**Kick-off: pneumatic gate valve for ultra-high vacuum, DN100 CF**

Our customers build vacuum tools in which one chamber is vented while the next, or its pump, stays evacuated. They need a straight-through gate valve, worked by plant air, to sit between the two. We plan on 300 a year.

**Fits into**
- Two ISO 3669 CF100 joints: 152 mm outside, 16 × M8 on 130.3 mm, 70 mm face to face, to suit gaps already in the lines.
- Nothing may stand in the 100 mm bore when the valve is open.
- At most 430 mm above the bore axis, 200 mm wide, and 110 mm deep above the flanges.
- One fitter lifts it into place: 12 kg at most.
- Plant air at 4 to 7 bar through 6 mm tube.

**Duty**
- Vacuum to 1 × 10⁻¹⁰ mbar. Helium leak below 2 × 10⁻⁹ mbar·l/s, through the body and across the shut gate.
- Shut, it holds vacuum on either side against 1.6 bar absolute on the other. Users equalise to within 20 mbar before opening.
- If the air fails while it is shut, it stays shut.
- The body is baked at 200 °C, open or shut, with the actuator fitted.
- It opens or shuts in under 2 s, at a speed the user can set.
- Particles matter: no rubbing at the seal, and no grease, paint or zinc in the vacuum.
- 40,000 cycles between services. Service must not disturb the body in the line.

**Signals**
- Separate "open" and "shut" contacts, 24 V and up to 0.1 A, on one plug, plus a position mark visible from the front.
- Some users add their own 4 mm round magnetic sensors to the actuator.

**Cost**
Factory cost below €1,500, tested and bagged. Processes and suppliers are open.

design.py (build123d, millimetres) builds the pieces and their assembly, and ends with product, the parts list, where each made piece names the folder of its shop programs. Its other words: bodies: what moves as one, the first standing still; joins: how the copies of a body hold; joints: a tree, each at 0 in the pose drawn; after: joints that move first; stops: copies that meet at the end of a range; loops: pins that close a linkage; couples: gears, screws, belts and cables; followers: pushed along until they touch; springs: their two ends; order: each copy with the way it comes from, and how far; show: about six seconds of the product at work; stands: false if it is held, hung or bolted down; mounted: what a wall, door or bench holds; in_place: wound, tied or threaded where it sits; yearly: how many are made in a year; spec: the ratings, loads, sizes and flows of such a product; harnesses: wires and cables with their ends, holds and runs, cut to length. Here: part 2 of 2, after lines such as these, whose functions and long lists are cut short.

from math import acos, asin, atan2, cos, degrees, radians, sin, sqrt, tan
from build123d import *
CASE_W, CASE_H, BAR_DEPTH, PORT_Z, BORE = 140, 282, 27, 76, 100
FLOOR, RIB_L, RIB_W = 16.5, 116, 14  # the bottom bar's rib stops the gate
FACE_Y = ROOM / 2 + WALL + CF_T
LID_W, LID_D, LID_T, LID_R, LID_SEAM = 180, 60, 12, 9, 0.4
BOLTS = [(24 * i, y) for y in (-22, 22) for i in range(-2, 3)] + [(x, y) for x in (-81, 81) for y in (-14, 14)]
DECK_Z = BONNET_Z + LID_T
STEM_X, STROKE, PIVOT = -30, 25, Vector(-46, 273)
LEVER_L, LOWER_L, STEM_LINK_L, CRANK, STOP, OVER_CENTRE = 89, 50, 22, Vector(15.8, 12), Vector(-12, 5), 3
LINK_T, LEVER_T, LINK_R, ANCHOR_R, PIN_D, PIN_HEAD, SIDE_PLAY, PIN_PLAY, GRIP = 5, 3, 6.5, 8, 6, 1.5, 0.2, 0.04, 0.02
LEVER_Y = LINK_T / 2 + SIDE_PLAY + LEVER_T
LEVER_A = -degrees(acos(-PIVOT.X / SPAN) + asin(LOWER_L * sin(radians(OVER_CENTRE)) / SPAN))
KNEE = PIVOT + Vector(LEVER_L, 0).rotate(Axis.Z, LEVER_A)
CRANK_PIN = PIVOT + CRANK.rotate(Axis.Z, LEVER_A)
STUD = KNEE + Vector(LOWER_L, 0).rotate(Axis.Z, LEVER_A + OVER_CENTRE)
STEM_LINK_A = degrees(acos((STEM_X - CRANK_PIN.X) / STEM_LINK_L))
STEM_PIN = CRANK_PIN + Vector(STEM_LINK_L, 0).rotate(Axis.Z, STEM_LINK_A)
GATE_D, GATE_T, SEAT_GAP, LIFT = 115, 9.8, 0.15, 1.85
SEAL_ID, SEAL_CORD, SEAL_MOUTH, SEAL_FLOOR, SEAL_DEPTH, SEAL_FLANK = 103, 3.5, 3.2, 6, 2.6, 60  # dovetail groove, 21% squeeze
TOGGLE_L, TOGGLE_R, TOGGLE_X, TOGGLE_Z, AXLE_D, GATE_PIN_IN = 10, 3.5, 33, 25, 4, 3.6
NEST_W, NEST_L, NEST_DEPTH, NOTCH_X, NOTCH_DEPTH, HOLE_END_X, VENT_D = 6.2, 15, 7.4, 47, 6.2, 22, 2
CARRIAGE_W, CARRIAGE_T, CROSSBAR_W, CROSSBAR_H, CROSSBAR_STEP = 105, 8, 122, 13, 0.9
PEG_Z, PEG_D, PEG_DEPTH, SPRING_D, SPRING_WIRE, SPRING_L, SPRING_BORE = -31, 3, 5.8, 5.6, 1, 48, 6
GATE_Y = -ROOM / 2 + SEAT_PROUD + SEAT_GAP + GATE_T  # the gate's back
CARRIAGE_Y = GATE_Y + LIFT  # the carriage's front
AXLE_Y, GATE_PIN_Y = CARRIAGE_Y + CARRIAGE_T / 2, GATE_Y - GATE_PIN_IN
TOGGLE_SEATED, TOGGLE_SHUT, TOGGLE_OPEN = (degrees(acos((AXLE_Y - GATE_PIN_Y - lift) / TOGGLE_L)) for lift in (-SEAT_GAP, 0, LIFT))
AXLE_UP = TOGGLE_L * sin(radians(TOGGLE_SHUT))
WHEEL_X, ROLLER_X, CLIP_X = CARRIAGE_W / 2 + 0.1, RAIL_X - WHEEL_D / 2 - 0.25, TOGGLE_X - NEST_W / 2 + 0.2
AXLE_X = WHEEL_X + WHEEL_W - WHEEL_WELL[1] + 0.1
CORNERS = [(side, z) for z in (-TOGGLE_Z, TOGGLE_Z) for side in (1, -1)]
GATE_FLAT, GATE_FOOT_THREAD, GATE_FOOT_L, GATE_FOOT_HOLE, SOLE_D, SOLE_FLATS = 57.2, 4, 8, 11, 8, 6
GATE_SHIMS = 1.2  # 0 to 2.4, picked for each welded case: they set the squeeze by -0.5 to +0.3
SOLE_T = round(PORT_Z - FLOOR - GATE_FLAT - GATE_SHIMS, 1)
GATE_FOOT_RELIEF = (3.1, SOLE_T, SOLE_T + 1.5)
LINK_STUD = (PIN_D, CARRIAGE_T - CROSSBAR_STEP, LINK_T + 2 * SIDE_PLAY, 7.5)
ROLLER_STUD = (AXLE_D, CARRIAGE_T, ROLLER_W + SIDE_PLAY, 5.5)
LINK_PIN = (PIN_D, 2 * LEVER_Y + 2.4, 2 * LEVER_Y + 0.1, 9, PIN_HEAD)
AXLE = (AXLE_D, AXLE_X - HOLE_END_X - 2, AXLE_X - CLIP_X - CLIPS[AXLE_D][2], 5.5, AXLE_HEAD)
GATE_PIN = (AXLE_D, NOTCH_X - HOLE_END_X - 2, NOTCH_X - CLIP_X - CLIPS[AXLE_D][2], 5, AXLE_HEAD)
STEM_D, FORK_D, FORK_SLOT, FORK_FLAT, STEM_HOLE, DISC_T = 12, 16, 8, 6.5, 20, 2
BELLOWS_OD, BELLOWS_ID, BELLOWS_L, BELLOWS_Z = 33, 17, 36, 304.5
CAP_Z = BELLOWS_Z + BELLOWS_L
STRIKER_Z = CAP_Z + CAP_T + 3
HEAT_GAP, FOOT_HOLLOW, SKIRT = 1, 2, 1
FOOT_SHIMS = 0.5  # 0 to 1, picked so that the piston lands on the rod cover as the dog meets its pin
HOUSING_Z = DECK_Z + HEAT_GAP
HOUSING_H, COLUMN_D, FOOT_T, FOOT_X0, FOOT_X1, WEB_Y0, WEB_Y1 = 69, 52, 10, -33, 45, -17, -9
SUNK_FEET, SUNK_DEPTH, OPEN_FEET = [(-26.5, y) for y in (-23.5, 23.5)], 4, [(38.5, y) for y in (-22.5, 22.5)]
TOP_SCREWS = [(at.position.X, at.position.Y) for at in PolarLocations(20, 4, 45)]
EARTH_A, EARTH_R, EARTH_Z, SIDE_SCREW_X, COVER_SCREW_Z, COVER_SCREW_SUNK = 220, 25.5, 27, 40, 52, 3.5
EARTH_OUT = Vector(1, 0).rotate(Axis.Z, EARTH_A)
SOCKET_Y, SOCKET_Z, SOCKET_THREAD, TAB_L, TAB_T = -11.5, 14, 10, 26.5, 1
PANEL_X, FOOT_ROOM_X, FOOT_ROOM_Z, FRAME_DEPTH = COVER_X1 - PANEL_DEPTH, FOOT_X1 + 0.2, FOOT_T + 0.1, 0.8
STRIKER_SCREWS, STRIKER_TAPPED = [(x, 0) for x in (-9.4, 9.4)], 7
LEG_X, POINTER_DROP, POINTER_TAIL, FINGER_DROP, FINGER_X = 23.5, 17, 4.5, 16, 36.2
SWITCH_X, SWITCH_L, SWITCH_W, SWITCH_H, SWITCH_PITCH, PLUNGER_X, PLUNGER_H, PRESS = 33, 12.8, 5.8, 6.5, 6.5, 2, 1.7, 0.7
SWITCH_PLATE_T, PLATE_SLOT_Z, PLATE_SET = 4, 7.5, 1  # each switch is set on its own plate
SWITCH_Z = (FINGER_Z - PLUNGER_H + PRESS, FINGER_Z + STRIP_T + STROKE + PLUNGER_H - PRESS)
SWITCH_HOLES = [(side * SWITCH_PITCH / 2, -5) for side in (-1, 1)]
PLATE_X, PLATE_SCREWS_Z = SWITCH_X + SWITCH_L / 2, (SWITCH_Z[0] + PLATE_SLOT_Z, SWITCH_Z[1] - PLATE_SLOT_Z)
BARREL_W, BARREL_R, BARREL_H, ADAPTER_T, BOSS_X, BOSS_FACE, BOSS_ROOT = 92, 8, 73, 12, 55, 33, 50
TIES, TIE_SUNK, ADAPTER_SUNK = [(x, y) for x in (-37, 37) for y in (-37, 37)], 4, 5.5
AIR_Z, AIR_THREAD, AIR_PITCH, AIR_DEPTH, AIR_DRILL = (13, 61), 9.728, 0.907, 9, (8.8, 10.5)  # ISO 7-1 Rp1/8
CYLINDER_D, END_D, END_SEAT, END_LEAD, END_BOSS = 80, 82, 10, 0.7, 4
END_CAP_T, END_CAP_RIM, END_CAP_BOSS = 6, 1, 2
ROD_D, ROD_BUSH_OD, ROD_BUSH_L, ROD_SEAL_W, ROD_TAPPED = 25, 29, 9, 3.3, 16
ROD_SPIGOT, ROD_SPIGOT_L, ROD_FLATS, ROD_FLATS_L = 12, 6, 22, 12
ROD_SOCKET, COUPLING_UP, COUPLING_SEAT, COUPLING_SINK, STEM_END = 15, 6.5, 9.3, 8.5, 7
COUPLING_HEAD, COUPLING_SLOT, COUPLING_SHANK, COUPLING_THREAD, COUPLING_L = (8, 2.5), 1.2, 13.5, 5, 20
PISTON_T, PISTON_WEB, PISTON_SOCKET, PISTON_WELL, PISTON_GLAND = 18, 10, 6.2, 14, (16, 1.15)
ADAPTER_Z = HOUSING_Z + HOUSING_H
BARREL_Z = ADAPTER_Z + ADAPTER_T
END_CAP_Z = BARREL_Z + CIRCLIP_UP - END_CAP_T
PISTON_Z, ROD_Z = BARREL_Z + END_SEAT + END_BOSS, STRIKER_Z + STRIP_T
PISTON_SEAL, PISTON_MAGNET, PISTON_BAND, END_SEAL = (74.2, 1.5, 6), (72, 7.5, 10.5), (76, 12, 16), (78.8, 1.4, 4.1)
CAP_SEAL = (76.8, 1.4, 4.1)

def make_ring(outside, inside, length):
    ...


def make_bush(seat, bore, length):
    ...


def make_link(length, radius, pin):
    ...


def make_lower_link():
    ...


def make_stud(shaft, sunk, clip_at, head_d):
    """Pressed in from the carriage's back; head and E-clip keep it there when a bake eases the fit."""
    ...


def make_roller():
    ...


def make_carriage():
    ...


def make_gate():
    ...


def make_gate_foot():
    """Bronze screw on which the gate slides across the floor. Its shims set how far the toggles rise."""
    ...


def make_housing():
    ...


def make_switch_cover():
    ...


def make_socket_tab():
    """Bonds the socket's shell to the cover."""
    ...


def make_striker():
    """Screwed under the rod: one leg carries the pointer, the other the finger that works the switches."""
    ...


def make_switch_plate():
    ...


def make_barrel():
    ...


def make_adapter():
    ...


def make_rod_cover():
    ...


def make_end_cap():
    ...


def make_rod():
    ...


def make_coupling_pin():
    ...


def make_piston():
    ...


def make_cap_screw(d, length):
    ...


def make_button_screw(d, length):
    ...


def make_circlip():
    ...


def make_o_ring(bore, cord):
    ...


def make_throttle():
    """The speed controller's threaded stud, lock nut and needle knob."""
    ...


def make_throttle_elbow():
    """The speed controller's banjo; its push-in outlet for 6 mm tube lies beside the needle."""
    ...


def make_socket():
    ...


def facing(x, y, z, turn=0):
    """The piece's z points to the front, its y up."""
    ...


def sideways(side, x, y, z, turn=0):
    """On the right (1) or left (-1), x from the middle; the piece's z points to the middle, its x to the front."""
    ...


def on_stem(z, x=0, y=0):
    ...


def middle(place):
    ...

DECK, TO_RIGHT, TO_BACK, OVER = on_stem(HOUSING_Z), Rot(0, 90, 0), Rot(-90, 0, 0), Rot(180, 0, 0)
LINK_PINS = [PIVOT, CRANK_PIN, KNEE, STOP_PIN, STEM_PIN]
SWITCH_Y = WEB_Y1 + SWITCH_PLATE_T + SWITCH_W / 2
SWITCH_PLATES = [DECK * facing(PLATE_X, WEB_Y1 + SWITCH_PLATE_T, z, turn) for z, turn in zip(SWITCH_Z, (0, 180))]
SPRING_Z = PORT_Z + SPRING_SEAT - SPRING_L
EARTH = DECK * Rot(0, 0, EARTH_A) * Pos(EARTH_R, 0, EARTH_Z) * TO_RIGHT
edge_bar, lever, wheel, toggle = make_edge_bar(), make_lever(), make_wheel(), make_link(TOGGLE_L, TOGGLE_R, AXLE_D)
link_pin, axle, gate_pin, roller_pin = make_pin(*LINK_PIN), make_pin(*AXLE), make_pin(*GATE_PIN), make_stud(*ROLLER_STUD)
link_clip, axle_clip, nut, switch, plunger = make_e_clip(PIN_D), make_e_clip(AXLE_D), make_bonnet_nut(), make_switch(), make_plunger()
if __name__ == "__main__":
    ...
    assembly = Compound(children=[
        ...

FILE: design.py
        facing(CRANK_PIN.X, LINK_T / 2, CRANK_PIN.Y, STEM_LINK_A) * make_link(STEM_LINK_L, LINK_R, PIN_D),  # Stem link-1
        *[facing(PIVOT.X, y, PIVOT.Y, LEVER_A) * lever for y in (LEVER_T - LEVER_Y, LEVER_Y)],  # Lever
        facing(KNEE.X, LINK_T / 2, KNEE.Y, LEVER_A + OVER_CENTRE) * make_lower_link(),  # Lower link-1
        *[facing(at.X, LEVER_Y, at.Y) * link_pin for at in LINK_PINS],  # Link pin
        *[facing(at.X, LEVER_Y - LINK_PIN[2], at.Y) * link_clip for at in LINK_PINS],  # Link clip
        facing(0, CARRIAGE_Y + CROSSBAR_STEP - LINK_STUD[2], STUD.Y) * link_clip,  # Link clip-6
        facing(0, CARRIAGE_Y, PORT_Z) * make_carriage(),  # Carriage-1
        facing(0, CARRIAGE_Y + CROSSBAR_STEP, STUD.Y) * make_stud(*LINK_STUD),  # Carriage stud-1
        *[sideways(side, WHEEL_X, AXLE_Y, PORT_Z + z + AXLE_UP) * OVER * wheel for side, z in CORNERS],  # Wheel
        *[facing(side * ROLLER_X, CARRIAGE_Y - SIDE_PLAY / 2, STUD.Y) * make_roller() for side in (1, -1)],  # Guide roller
        *[facing(side * ROLLER_X, CARRIAGE_Y, STUD.Y) * roller_pin for side in (1, -1)],  # Roller pin
        *[sideways(side, AXLE_X, AXLE_Y, PORT_Z + z + AXLE_UP) * axle for side, z in CORNERS],  # Axle
        *[sideways(side, AXLE_X - AXLE[2], AXLE_Y, PORT_Z + z + AXLE_UP) * axle_clip for side, z in CORNERS],  # Axle clip
        *[sideways(side, TOGGLE_X + NEST_W / 2 - SIDE_PLAY, GATE_PIN_Y, PORT_Z + z, 180 - side * TOGGLE_SHUT) * toggle for side, z in CORNERS],  # Toggle
        *[sideways(side, NOTCH_X, GATE_PIN_Y, PORT_Z + z) * gate_pin for side, z in CORNERS],  # Gate pin
        *[sideways(side, NOTCH_X - GATE_PIN[2], GATE_PIN_Y, PORT_Z + z) * axle_clip for side, z in CORNERS],  # Axle clip
        *[facing(side * ROLLER_X, CARRIAGE_Y - ROLLER_STUD[2], STUD.Y) * axle_clip for side in (1, -1)],  # Axle clip
        facing(0, GATE_Y, PORT_Z) * make_gate(),  # Gate-1
        Pos(0, GATE_PIN_Y, FLOOR) * make_gate_foot(),  # Gate foot-1
        Pos(0, GATE_PIN_Y, FLOOR + SOLE_T) * make_ring(8, 4.1, GATE_SHIMS),  # Gate shim-1
        facing(0, GATE_Y - GATE_T + (SEAL_DEPTH - SEAT_GAP) / 2, PORT_Z) * make_o_ring(SEAL_ID, SEAL_CORD),  # Gate O-ring-1
        Pos(0, GATE_Y - PEG_DEPTH, PORT_Z + PEG_Z) * TO_BACK * make_ring(PEG_D, 1.8, 14),  # Peg-1
        Pos(0, AXLE_Y, SPRING_Z) * make_ring(SPRING_D, SPRING_D - 2 * SPRING_WIRE, SPRING_L),  # Return spring-1
        *[on_stem(DECK_Z, x, y) * make_ring(10, 5.1, FOOT_SHIMS) for x, y in SUNK_FEET + OPEN_FEET],  # Foot shim
        *[on_stem(DECK_Z + FOOT_SHIMS, x, y) * make_ring(10, 5.3, HEAT_GAP + FOOT_HOLLOW - FOOT_SHIMS) for x, y in SUNK_FEET + OPEN_FEET],  # Mica washer
        DECK * make_housing(),  # Housing-1
        *[DECK * Pos(x, y, FOOT_T - SUNK_DEPTH) * make_cap_screw(5, 16) for x, y in SUNK_FEET],  # Housing screw
        *[on_stem(BARREL_Z - ADAPTER_SUNK, x, y) * make_cap_screw(5, 16) for x, y in TOP_SCREWS],  # Housing screw
        *[DECK * Pos(x, y, FOOT_T) * make_ring(10, 5.3, 1) for x, y in OPEN_FEET],  # Foot washer
        *[DECK * Pos(x, y, FOOT_T + 1) * make_ring(8.8, 5.1, 1.6) for x, y in OPEN_FEET],  # Foot lock washer
        *[DECK * Pos(x, y, FOOT_T + 2.6) * make_cap_screw(5, 20) for x, y in OPEN_FEET],  # Foot screw
        EARTH * make_ring(10, 5.3, 1),  # Earth washer-1
        EARTH * Pos(0, 0, 1) * make_button_screw(5, 6),  # Earth screw-1
        on_stem(STRIKER_Z) * make_striker(),  # Striker-1
        *[on_stem(STRIKER_Z, x, y) * OVER * make_button_screw(3, 6) for x, y in STRIKER_SCREWS],  # Striker screw
        facing(STEM_X, -LEG_X, STRIKER_Z - POINTER_DROP) * make_ring(7, 4.1, 1.2),  # Pointer washer-1
        facing(STEM_X, -LEG_X - 1.2, STRIKER_Z - POINTER_DROP) * make_button_screw(4, 4),  # Pointer screw-1
        *[place * make_switch_plate() for place in SWITCH_PLATES],  # Switch plate
        *[DECK * Pos(PLATE_X, WEB_Y1 + SWITCH_PLATE_T, z) * TO_BACK * make_cap_screw(3, 10) for z in PLATE_SCREWS_Z],  # Plate screw
        DECK * Pos(SWITCH_X, SWITCH_Y, SWITCH_Z[0]) * switch,  # Switch-1
        DECK * Pos(SWITCH_X, SWITCH_Y, SWITCH_Z[1]) * OVER * switch,  # Switch-2
        DECK * Pos(SWITCH_X + PLUNGER_X, SWITCH_Y, SWITCH_Z[0] - PRESS) * plunger,  # Switch plunger-1
        DECK * Pos(SWITCH_X + PLUNGER_X, SWITCH_Y, SWITCH_Z[1]) * OVER * plunger,  # Switch plunger-2
        *[place * Pos(x, y, -SWITCH_W) * OVER * make_cap_screw(2, 8) for place in SWITCH_PLATES for x, y in SWITCH_HOLES],  # Switch screw
        DECK * make_switch_cover(),  # Switch cover-1
        DECK * facing(SIDE_SCREW_X, COVER_SCREW_SUNK - LID_D / 2, COVER_SCREW_Z) * make_cap_screw(4, 16),  # Cover screw-1
        DECK * Pos(PANEL_X, SOCKET_Y, SOCKET_Z) * Plane.YZ.location * make_socket_tab(),  # Socket tab-1
        DECK * Pos(PANEL_X + TAB_T, SOCKET_Y, SOCKET_Z) * TO_RIGHT * make_socket(),  # Signal socket-1
        DECK * Pos(PANEL_X + TAB_T, SOCKET_Y + TAB_L, SOCKET_Z) * TO_RIGHT * make_button_screw(3, 5),  # Tab screw-1
        on_stem(ROD_Z) * make_rod(),  # Rod-1
        on_stem(ROD_Z + COUPLING_UP, 0, -COUPLING_SEAT) * TO_BACK * make_coupling_pin(),  # Coupling pin-1
        on_stem(ADAPTER_Z) * make_adapter(),  # Adapter plate-1
        on_stem(BARREL_Z) * make_rod_cover(),  # Rod cover-1
        on_stem(BARREL_Z) * make_bush(ROD_BUSH_OD, ROD_D, ROD_BUSH_L),  # Rod bush-1
        on_stem(BARREL_Z + ROD_BUSH_L + ROD_SEAL_W / 2) * make_o_ring(24.5, 2.5),  # Rod O-ring-1
        on_stem(BARREL_Z + middle(END_SEAL)) * make_o_ring(78, 2),  # Cover O-ring-1
        on_stem(END_CAP_Z + middle(CAP_SEAL)) * make_o_ring(76, 2),  # Cap O-ring-1
        on_stem(PISTON_Z) * make_piston(),  # Piston-1
        on_stem(PISTON_Z + PISTON_GLAND[1] / 2) * make_o_ring(ROD_SPIGOT, 1.5),  # Spigot O-ring-1
        on_stem(PISTON_Z + middle(PISTON_SEAL)) * make_o_ring(74, 3.5),  # Piston O-ring-1
        on_stem(PISTON_Z + PISTON_MAGNET[1]) * make_ring(CYLINDER_D - 1, PISTON_MAGNET[0], 3),  # Magnet ring-1
        on_stem(PISTON_Z + PISTON_BAND[1]) * make_ring(CYLINDER_D - 0.1, PISTON_BAND[0], 3.9),  # Wear band-1
        on_stem(PISTON_Z + PISTON_WEB) * make_ring(12, 6.4, 1.6),  # Piston washer-1
        on_stem(PISTON_Z + PISTON_WEB + 1.6) * make_cap_screw(6, 16),  # Piston screw-1
        on_stem(BARREL_Z) * make_barrel(),  # Barrel-1
        on_stem(END_CAP_Z) * make_end_cap(),  # End cap-1
        on_stem(END_CAP_Z + END_CAP_T) * make_circlip(),  # Circlip-1
        *[on_stem(BARREL_Z + BARREL_H - TIE_SUNK, x, y) * make_cap_screw(6, 80) for x, y in TIES],  # Tie screw
        *[on_stem(BARREL_Z + z, BOSS_X) * TO_RIGHT * make_throttle() for z in AIR_Z],  # Speed controller
        *[on_stem(BARREL_Z + z, BOSS_X) * TO_RIGHT * make_throttle_elbow() for z in AIR_Z],  # Controller elbow
    ])


# ---- Product

def made(name, material, finish, **more):
    return {name: {"folder": name.lower().replace(" ", "_"), "material": material, "finish": finish, **more}}


def standard(name, size, finish="stainless steel", material="stainless steel 304", **more):
    return {name: {"bought": size, "finish": finish, "material": material, **more}}


def thread(d, pitch, z0, z1, male=True, at=(0, 0)):
    return {"male": male, "d": d, "pitch": pitch, "from": [*at, z0], "to": [*at, z1]}


def cross_thread(d, pitch, y0, y1, z):
    return {"male": False, "d": d, "pitch": pitch, "from": [0, y0, z], "to": [0, y1, z]}


def copies(name, last, first=1):
    return [f"{name}-{n}" for n in range(first, last + 1)]


def put(names, way, travel):
    return {"put": [names] if isinstance(names, str) else names, "from": way, "travel": travel}


def group(name, first, *steps):
    return {"group": name, "steps": [{"put": [first]}, *steps]}


def joint(name, kind, on, at, axis, **more):
    return {"name": name, "type": kind, "on": on, "moves": name, "at": at, "axis": axis, **more}


def pin_at(point):
    return [point.X, 0, point.Y]


def deck(x, y, z):
    return [STEM_X + x, y, HOUSING_Z + z]


UP, DOWN, FRONT, BACK, RIGHT, LEFT = [0, 0, 1], [0, 0, -1], [0, -1, 0], [0, 1, 0], [1, 0, 0], [-1, 0, 0]
S304, S304L, S316L, PIN_STEEL = (f"stainless steel {grade}" for grade in ("304", "304L", "316L", "17-4PH"))
ALUMINIUM, BRONZE, STEEL, BLACK = "aluminium 6061-T6", "bronze CuSn12", "stainless steel", "black anodised"
CONTROLLER = "elbow speed controller R1/8 taper thread with sealant, meter-out, for 6 mm tube, to 80 C"
SWITCH = "ultra-miniature snap switch with leads, 30 V 0.1 A, to 105 C"
AXLES = [[side * TOGGLE_X, AXLE_Y, PORT_Z + z + AXLE_UP] for side, z in CORNERS]
GATE_PINS = [[side * TOGGLE_X, GATE_PIN_Y, PORT_Z + z] for side, z in CORNERS]
SIGNALS = [("SHUT_COM", "shut.1", "brown"), ("SHUT_NO", "shut.2", "white"), ("OPEN_COM", "open.1", "blue"), ("OPEN_NO", "open.2", "black")]
PLUG = deck(53, 9, 34)
PIECES = [
    *[made(name, S304L, STEEL) for name in ("Front wall", "Back wall", "Edge bar", "Bottom bar", "Seat flange", "Port flange",
                                            "Body flange", "Anchor", "Bellows tube")],
    made("Bonnet", S304L, STEEL, threads=[thread(8, 1.25, 0, -LID_T, False, at) for at in BOLTS]),
    *[made(name, S304, STEEL) for name in ("Stem link", "Lever", "Lower link", "Carriage", "Toggle", "Return spring", "Striker", "Socket tab")],
    made("Gate", S304, STEEL, threads=[cross_thread(GATE_FOOT_THREAD, 0.7, -GATE_FLAT, GATE_FOOT_HOLE - GATE_FLAT, GATE_PIN_IN)]),
    *[made(name, PIN_STEEL, "black dlc") for name in ("Link pin", "Carriage stud", "Roller pin", "Axle", "Gate pin")],  # hydrogen-rich DLC, which stays slippery in vacuum
    made("Coupling pin", PIN_STEEL, STEEL, threads=[thread(COUPLING_THREAD, 0.8, COUPLING_SHANK + 1.2, COUPLING_L)]),
    *[made(name, BRONZE, "bronze") for name in ("Stem bush", "Rod bush")],
    *[made(name, "bronze CuAl10", "bronze") for name in ("Wheel", "Guide roller")],
    made("Gate foot", "bronze CuAl10", "bronze", threads=[thread(GATE_FOOT_THREAD, 0.7, GATE_FOOT_RELIEF[2], SOLE_T + GATE_FOOT_L)]),
    *[made(name, ALUMINIUM, BLACK) for name in ("Housing", "Switch cover", "Adapter plate")],
    *[made(name, ALUMINIUM, "aluminium") for name in ("Rod cover", "End cap", "Piston", "Switch plate")],
    *[made(name, S316L, STEEL) for name in ("Stem", "Tube cap", "Bellows")],
    made("Rod", S304, STEEL, threads=[cross_thread(COUPLING_THREAD, 0.8, STEM_D / 2 - 0.6, ROD_FLATS / 2, COUPLING_UP)]),
    made("Barrel", "aluminium 6063-T6", "aluminium"),
    made("Bonnet gasket", "copper OFHC", "copper", set=True),  # cut flat; the ridges bite it as the nuts are drawn up
    standard("Dowel", "ISO2338 5x16"),
    standard("Bonnet stud", "ROD M8x33", material="stainless steel 316"),  # A4-80, drawn to 19 N m with anti-seize
    standard("Bonnet nut", "ISO4032 M8"),
    standard("Lock washer", "lock washer DIN 7980 M8"),
    standard("Link clip", "DIN6799 4"),
    standard("Axle clip", "DIN6799 3.2"),
    standard("Peg", "slotted pin ISO 8752 3x14"),
    standard("Housing screw", "ISO4762 M5x16"),
    standard("Foot screw", "ISO4762 M5x20"),
    standard("Foot washer", "ISO7089 M5"),
    standard("Foot lock washer", "lock washer DIN 7980 M5"),
    standard("Foot shim", "shim washers DIN 988 5x10, 0.5 in all"),
    standard("Gate shim", "shim washers DIN 988 4x8, 1.2 in all"),
    standard("Mica washer", "rigid mica insulating washer 10 x 5.3 x 2.5, to 500 C", "grey plastic", "mica laminate"),
    standard("Earth washer", "ISO7089 M5"),
    standard("Earth screw", "ISO7380 M5x6"),
    standard("Striker screw", "ISO7380 M3x6"),
    standard("Pointer washer", "lock washer DIN 7980 M4"),
    standard("Pointer screw", "ISO7380 M4x4"),
    standard("Tab screw", "ISO7380 M3x5"),
    standard("Plate screw", "ISO4762 M3x10"),
    standard("Switch screw", "ISO4762 M2x8"),
    standard("Cover screw", "ISO4762 M4x16"),
    standard("Piston screw", "ISO4762 M6x16"),
    standard("Piston washer", "ISO7089 M6"),
    standard("Tie screw", "ISO4762 M6x80"),
    standard("Circlip", "circlip DIN 472 82x2.5", flexible=True),
    standard("Gate O-ring", "ORING 103x3.5", "black rubber", "rubber FKM"),  # 70 Shore A, vacuum baked
    standard("Rod O-ring", "ORING 24.5x2.5", "black rubber", "rubber FKM"),
    standard("Cover O-ring", "ORING 78x2", "black rubber", "rubber FKM"),
    standard("Cap O-ring", "ORING 76x2", "black rubber", "rubber FKM"),
    standard("Spigot O-ring", "ORING 12x1.5", "black rubber", "rubber FKM"),
    standard("Piston O-ring", "ORING 74x3.5", "black rubber", "rubber FKM"),
    standard("Magnet ring", "rubber magnet ring for an 80 mm piston", "black rubber", "rubber NBR"),
    standard("Wear band", "split PTFE guide band 80 x 76 x 3.9", "brown plastic", "PTFE", flexible=True),
    standard("Speed controller", CONTROLLER, "nickel", "brass C360", threads=[thread(AIR_THREAD, AIR_PITCH, 0, -6)]),
    standard("Controller elbow", CONTROLLER, "black plastic", "PBT-GF30"),
    standard("Switch", SWITCH, "black plastic", "PBT-GF30"),
    standard("Switch plunger", SWITCH, "red plastic", "PBT-GF30"),
    standard("Signal socket", "4-pin circular panel socket M10x0.75, 30 V 1 A", "nickel", "brass C360", threads=[thread(SOCKET_THREAD, 0.75, 0, -6)]),
]

product = {
    "name": "Pneumatic UHV gate valve DN100 CF",
    "yearly": 300,
    "pieces": {name: entry for piece in PIECES for name, entry in piece.items()},
    "stands": False,
    "mounted": ["Seat flange-1", "Port flange-1"],
    "bodies": {  # link pins, axles and gate pins float in their holes behind E-clips
        "frame": ["Front wall-1"],
        "stem": ["Stem-1", "Striker-1", *copies("Striker screw", 2), "Pointer washer-1", "Pointer screw-1", "Coupling pin-1", "Rod-1", "Piston-1",
                 "Spigot O-ring-1", "Piston O-ring-1", "Magnet ring-1", "Wear band-1", "Piston washer-1", "Piston screw-1", "Link pin-5", "Link clip-5"],
        "stem link": ["Stem link-1"],
        "lever": copies("Lever", 2) + copies("Link pin", 4) + copies("Link clip", 4),
        "lower link": ["Lower link-1"],
        "carriage": ["Carriage-1", "Carriage stud-1", "Link clip-6", *copies("Roller pin", 2), *copies("Axle", 4),
                     *copies("Axle clip", 4), *copies("Axle clip", 10, 9), "Return spring-1"],
        **{f"wheel {n}": [f"Wheel-{n}"] for n in range(1, 5)},
        **{f"wheel {n + 4}": [f"Guide roller-{n}"] for n in (1, 2)},
        **{f"toggle {n}": [f"Toggle-{n}"] for n in range(1, 5)},
        "gate": ["Gate-1", "Gate foot-1", "Gate shim-1", "Gate O-ring-1", "Peg-1", *copies("Gate pin", 4), *copies("Axle clip", 8, 5)],
        "shut switch": ["Switch plunger-1"],
        "open switch": ["Switch plunger-2"],
    },
    "joins": [
        # TIG welds. Walls and bars are butted on a copper mandrel and welded right through under argon backing, as is the tube cap.
        # Port flanges, body flange and bellows tube are welded on the vacuum side, and only stitched outside.
        # The bellows is laser welded, and its lower weld to the stem's disc stands under springs
        *[[wall, other, "weld"] for wall in ("Front wall-1", "Back wall-1") for other in ("Edge bar-1", "Edge bar-2", "Bottom bar-1", "Body flange-1")],
        *[[bar, other, "weld"] for bar in copies("Edge bar", 2) for other in ("Bottom bar-1", "Body flange-1")],
        ["Seat flange-1", "Front wall-1", "weld"], ["Port flange-1", "Back wall-1", "weld"],
        ["Anchor-1", "Bonnet-1", "weld"], ["Bellows tube-1", "Bonnet-1", "weld"],
        ["Tube cap-1", "Bellows tube-1", "weld"], ["Bellows-1", "Tube cap-1", "weld"],
        # The coupling pin and the piston, striker, adapter and switch screws also have thread locker
        ["Stem bush-1", "Tube cap-1", "press"], ["Rod bush-1", "Rod cover-1", "press"],
        *[[dowel, "Body flange-1", "press"] for dowel in copies("Dowel", 2)],
        *[[pin, "Carriage-1", "press"] for pin in ("Carriage stud-1", *copies("Roller pin", 2))],
        ["Peg-1", "Gate-1", "press"],
    ],
    "joints": [
        joint("stem", "slide", "frame", deck(0, 0, 0), UP, range=[0, STROKE], holds_by="load"),  # air holds it open, the knee past centre shut
        joint("stem link", "hinge", "stem", pin_at(STEM_PIN), FRONT),
        joint("lever", "hinge", "frame", pin_at(PIVOT), FRONT),
        joint("lower link", "hinge", "lever", pin_at(KNEE), FRONT),
        joint("carriage", "slide", "frame", pin_at(STUD), UP),
        joint("toggle 1", "hinge", "carriage", AXLES[0], RIGHT, range=[TOGGLE_SEATED - TOGGLE_SHUT, TOGGLE_OPEN - TOGGLE_SHUT]),
        *[joint(f"toggle {n}", "hinge", "carriage", at, RIGHT) for n, at in enumerate(AXLES[1:], 2)],
        joint("gate", "hinge", "toggle 1", GATE_PINS[0], RIGHT),
        *[joint(f"wheel {n}", "hinge", "carriage", at, RIGHT) for n, at in enumerate(AXLES, 1)],
        *[joint(f"wheel {n}", "hinge", "carriage", [x, 0, STUD.Y], FRONT) for n, x in ((5, ROLLER_X), (6, -ROLLER_X))],
        joint("shut switch", "slide", "frame", deck(SWITCH_X + PLUNGER_X, SWITCH_Y, SWITCH_Z[0]), UP, range=[0, PRESS]),
        joint("open switch", "slide", "frame", deck(SWITCH_X + PLUNGER_X, SWITCH_Y, SWITCH_Z[1]), UP, range=[0, PRESS]),
    ],
    "loops": [
        {"between": ["stem link", "lever"], "at": pin_at(CRANK_PIN), "axis": FRONT},
        {"between": ["lower link", "carriage"], "at": pin_at(STUD), "axis": FRONT},
        *[{"between": [f"toggle {n}", "gate"], "at": at, "axis": RIGHT} for n, at in enumerate(GATE_PINS, 1)],
    ],
    "couples": [  # no gears: the toggles form parallelograms, so they turn alike and the gate stays square
        *[{"follows": f"toggle {n}", "drive": "toggle 1", "ratio": 1, "between": [f"Toggle-{n}", f"Gate pin-{n}"]} for n in (2, 3, 4)],
        {"follows": "gate", "drive": "toggle 1", "ratio": -1, "between": ["Gate pin-3", "Toggle-3"]},
    ],
    "followers": [
        {"joint": "toggle 1", "between": ["Gate foot-1", "Bottom bar-1"], "toward": 1},
        {"joint": "shut switch", "between": ["Switch plunger-1", "Striker-1"], "toward": 1},
        {"joint": "open switch", "between": ["Switch plunger-2", "Striker-1"], "toward": -1},
    ],
    "stops": [
        {"joint": "stem", "at": 0, "between": ["Lower link-1", "Link pin-4"]},
        {"joint": "stem", "at": 0, "between": ["Piston-1", "Rod cover-1"]},
        {"joint": "stem", "at": STROKE, "between": ["Piston-1", "End cap-1"]},
        {"joint": "toggle 1", "at": TOGGLE_OPEN - TOGGLE_SHUT, "between": ["Gate-1", "Carriage-1"]},
    ],
    "springs": [
        {"copy": "Bellows-1", "from": ["stem", [STEM_X, 0, BELLOWS_Z]], "to": ["frame", [STEM_X, 0, CAP_Z]]},
        {"copy": "Return spring-1", "from": ["gate", [0, AXLE_Y, SPRING_Z]], "to": ["carriage", [0, AXLE_Y, SPRING_Z + SPRING_L]]},
    ],
    "harnesses": [{
        "name": "Switch leads", "after": "@actuator",
        "ends": {
            "shut": {"on": "Switch-1", "by": "lead", "at": deck(SWITCH_X + SWITCH_L, SWITCH_Y, SWITCH_Z[0] - SWITCH_H / 2), "out": RIGHT, "row": BACK, "pitch": 2},
            "open": {"on": "Switch-2", "by": "lead", "at": deck(SWITCH_X + SWITCH_L, SWITCH_Y, SWITCH_Z[1] + SWITCH_H / 2), "out": RIGHT, "row": BACK, "pitch": 2},
            "plug": {"by": "PicoBlade 4", "at": PLUG, "out": UP, "row": BACK, "mates": "Socket leads.plug"},
        },
        "runs": [["shut", 50, deck(53, 0, 46), "plug"], ["open", 32, "plug"]],
        "wires": [[net, pin, f"plug.{n}", f"AWG28 PTFE {colour}", 0.1] for n, (net, pin, colour) in enumerate(SIGNALS, 1)],
    }, {
        "name": "Socket leads", "after": "Signal socket-1",  # soldered on the bench; the plug passes the socket's hole, and lets the cover come off
        "ends": {
            "socket": {"on": "Signal socket-1", "by": "solder", "at": deck(PANEL_X + TAB_T - 6, SOCKET_Y, SOCKET_Z), "out": LEFT, "row": UP, "pitch": 2},
            "plug": {"by": "PicoBlade 4", "at": PLUG, "out": DOWN, "row": BACK, "mates": "Switch leads.plug"},
        },
        "runs": [["socket", 70, deck(52, 0, 7), deck(53, 11, 10), "plug"]],
        "wires": [[net, f"plug.{n}", f"socket.{n}", f"AWG28 PTFE {colour}", 0.1] for n, (net, _, colour) in enumerate(SIGNALS, 1)],
    }],
    "order": [
        {"put": ["Front wall-1"]},
        put(copies("Edge bar", 2), BACK, 30),  # a copper plug chills the wall's hole and keeps it round
        put("Bottom bar-1", DOWN, 25),
        put("Seat flange-1", FRONT, 10),  # after the seams that its rim covers; welded and lapped from the open back
        put("Back wall-1", BACK, 10),
        put("Port flange-1", BACK, 10),  # after the seams that its rim covers; welded through the seat's bore
        put("Body flange-1", UP, 10),
        put(copies("Dowel", 2), UP, 20),
        put("Bonnet gasket-1", UP, 10),
        group("feedthrough", "Stem-1", put("Bellows-1", UP, 65), put("Tube cap-1", UP, 40)),
        group("gate", "Gate-1",
              put("Peg-1", BACK, 10), put("Gate shim-1", DOWN, 5), put("Gate foot-1", DOWN, 12), put(copies("Toggle", 4), BACK, 10),
              put(["Gate pin-1", "Gate pin-3"], RIGHT, 35), put(["Gate pin-2", "Gate pin-4"], LEFT, 35),
              put(copies("Axle clip", 8, 5), BACK, 20), put("Gate O-ring-1", FRONT, 10)),
        group("carriage", "Carriage-1",
              put(["Carriage stud-1", *copies("Roller pin", 2)], BACK, 20),
              put(copies("Guide roller", 2), FRONT, 12), put(copies("Axle clip", 10, 9), LEFT, 10),
              put("Return spring-1", DOWN, 65), put("@gate", FRONT, 20),
              put(["Wheel-1", "Wheel-3"], RIGHT, 10), put(["Axle-1", "Axle-3"], RIGHT, 40),
              put(["Wheel-2", "Wheel-4"], LEFT, 10), put(["Axle-2", "Axle-4"], LEFT, 40),
              put(copies("Axle clip", 4), BACK, 10), put("Lower link-1", FRONT, 15), put("Link clip-6", LEFT, 10)),
        group("mechanism", "Bonnet-1",
              put("Anchor-1", DOWN, 10), put("Bellows tube-1", UP, 10), put("@feedthrough", UP, 80), put("Stem bush-1", UP, 40),
              put("Stem link-1", DOWN, 20), put("Link pin-5", BACK, 20), put("Link clip-5", RIGHT, 10),
              put("Lever-1", FRONT, 10), put("Lever-2", BACK, 10), put(["Link pin-1", "Link pin-2", "Link pin-4"], BACK, 20),
              put("@carriage", RIGHT, 40), put("Link pin-3", BACK, 20), put(copies("Link clip", 4), LEFT, 8),
              put(copies("Bonnet stud", len(BOLTS)), DOWN, 15)),
        put("@mechanism", UP, 290),
        *[{"put": [f"{name}-{n}" for n, (x, y) in enumerate(BOLTS, 1) if y * side > 0], "path": [[0, 0, -15], [0, 40 * side, 0]]}
          for name in ("Lock washer", "Bonnet nut") for side in (-1, 1)],
        group("rod cover", "Rod cover-1", put("Rod O-ring-1", DOWN, 15), put("Rod bush-1", DOWN, 12), put("Cover O-ring-1", DOWN, 8)),
        group("piston", "Piston-1", put("Magnet ring-1", UP, 15), put("Piston O-ring-1", DOWN, 10), {"put": ["Wear band-1"], "in_place": "wound"}),  # the split band is wrapped once round
        group("end cap", "End cap-1", put("Cap O-ring-1", DOWN, 8)),
        group("cylinder", "Rod-1",  # held by its flats while the piston screw is tightened
              put("@rod cover", UP, 30), put("Spigot O-ring-1", UP, 10), put("@piston", UP, 10), put("Piston washer-1", UP, 15),
              put("Piston screw-1", UP, 30), put("Barrel-1", UP, 40), put("@end cap", UP, 20), put("Circlip-1", UP, 12),
              *[put([f"Speed controller-{n}", f"Controller elbow-{n}"], RIGHT, 10) for n in (1, 2)]),
        *[group(f"switch {n}", f"Switch plate-{n}", put([f"Switch-{n}", f"Switch plunger-{n}"], BACK, 10),
                put(copies("Switch screw", 2 * n, 2 * n - 1), BACK, 12)) for n in (1, 2)],
        group("actuator", "Housing-1",
              put("Earth washer-1", list(EARTH_OUT), 10), put("Earth screw-1", list(EARTH_OUT), 10),
              put("Striker-1", UP, 55), put("Adapter plate-1", UP, 10), put(copies("Housing screw", 6, 3), UP, 25),
              put("@cylinder", UP, 45), put(copies("Tie screw", 4), UP, 85), put(copies("Striker screw", 2), DOWN, 50),
              put("Pointer washer-1", FRONT, 10), put("Pointer screw-1", FRONT, 10),
              put("@switch 1", RIGHT, 20), put("@switch 2", RIGHT, 20), put(copies("Plate screw", 2), BACK, 15)),
        put(copies("Foot shim", 4), UP, 5),
        put(copies("Mica washer", 4), UP, 5),
        put("@actuator", UP, 65),  # the stem centres it before the foot screws are tightened
        put("Coupling pin-1", FRONT, 45),
        {"put": copies("Housing screw", 2), "path": [[0, 0, 22], [-30, 0, 0]]},
        *[{"put": copies(name, 2), "path": [[0, 0, 22], [30, 0, 0]]} for name in ("Foot washer", "Foot lock washer", "Foot screw")],
        group("cover", "Switch cover-1", put("Socket tab-1", RIGHT, 10), put(["Signal socket-1", "Tab screw-1"], RIGHT, 12)),
        put("@cover", RIGHT, 30),
        put("Cover screw-1", FRONT, 25),
    ],
    "show": [{"move": {"stem": STROKE}, "seconds": 3}, {"move": {"stem": 0}, "seconds": 3}],
    "spec": {
        "mates": [["Seat flange-1", "CF100 flange", [0, -FACE_Y, PORT_Z], FRONT], ["Port flange-1", "CF100 flange", [0, FACE_Y, PORT_Z], BACK]],
        "vacuum": ["Front wall-1", "Back wall-1", "Edge bar-1", "Edge bar-2", "Bottom bar-1", "Seat flange-1", "Port flange-1",
                   "Body flange-1", "Bonnet-1", "Bellows tube-1", "Tube cap-1", "Bellows-1", "Stem-1", "Gate-1",
                   "Bonnet gasket-1", "Gate O-ring-1", "Anchor-1", "Stem link-1", "Lower link-1", "Carriage-1", "Carriage stud-1",
                   "Return spring-1", "Peg-1", "Gate foot-1", "Gate shim-1", *copies("Lever", 2), *copies("Link pin", 5),
                   *copies("Link clip", 6), *copies("Wheel", 4), *copies("Guide roller", 2), *copies("Roller pin", 2),
                   *copies("Axle", 4), *copies("Axle clip", 10), *copies("Toggle", 4), *copies("Gate pin", 4)],
        "mbar": 1e-10, "bake_c": 200, "bar": 1.6, "volts": 24,
        "work": [{"drive": "stem", "by": "fluid", "out": "carriage", "travel": 115, "rated": 2000}],  # at 4 bar
        "loads": [{"in": "Barrel-1", "bar": 7}, {"joint": "stem", "newtons": 3520},  # the piston at 7 bar
                  {"on": "Gate-1", "newtons": 1440, "way": BACK, "at": [0, GATE_Y - GATE_T, PORT_Z]}],  # 1.6 bar from the seat's side
        "flows": [{"of": "vacuum", "bar": 1, "in": [0, 3 - FACE_Y, PORT_Z], "out": [0, FACE_Y - 3, PORT_Z],
                   "open": {"stem": STROKE}, "shut": {"stem": 0}, "bore": BORE}],
    },
}
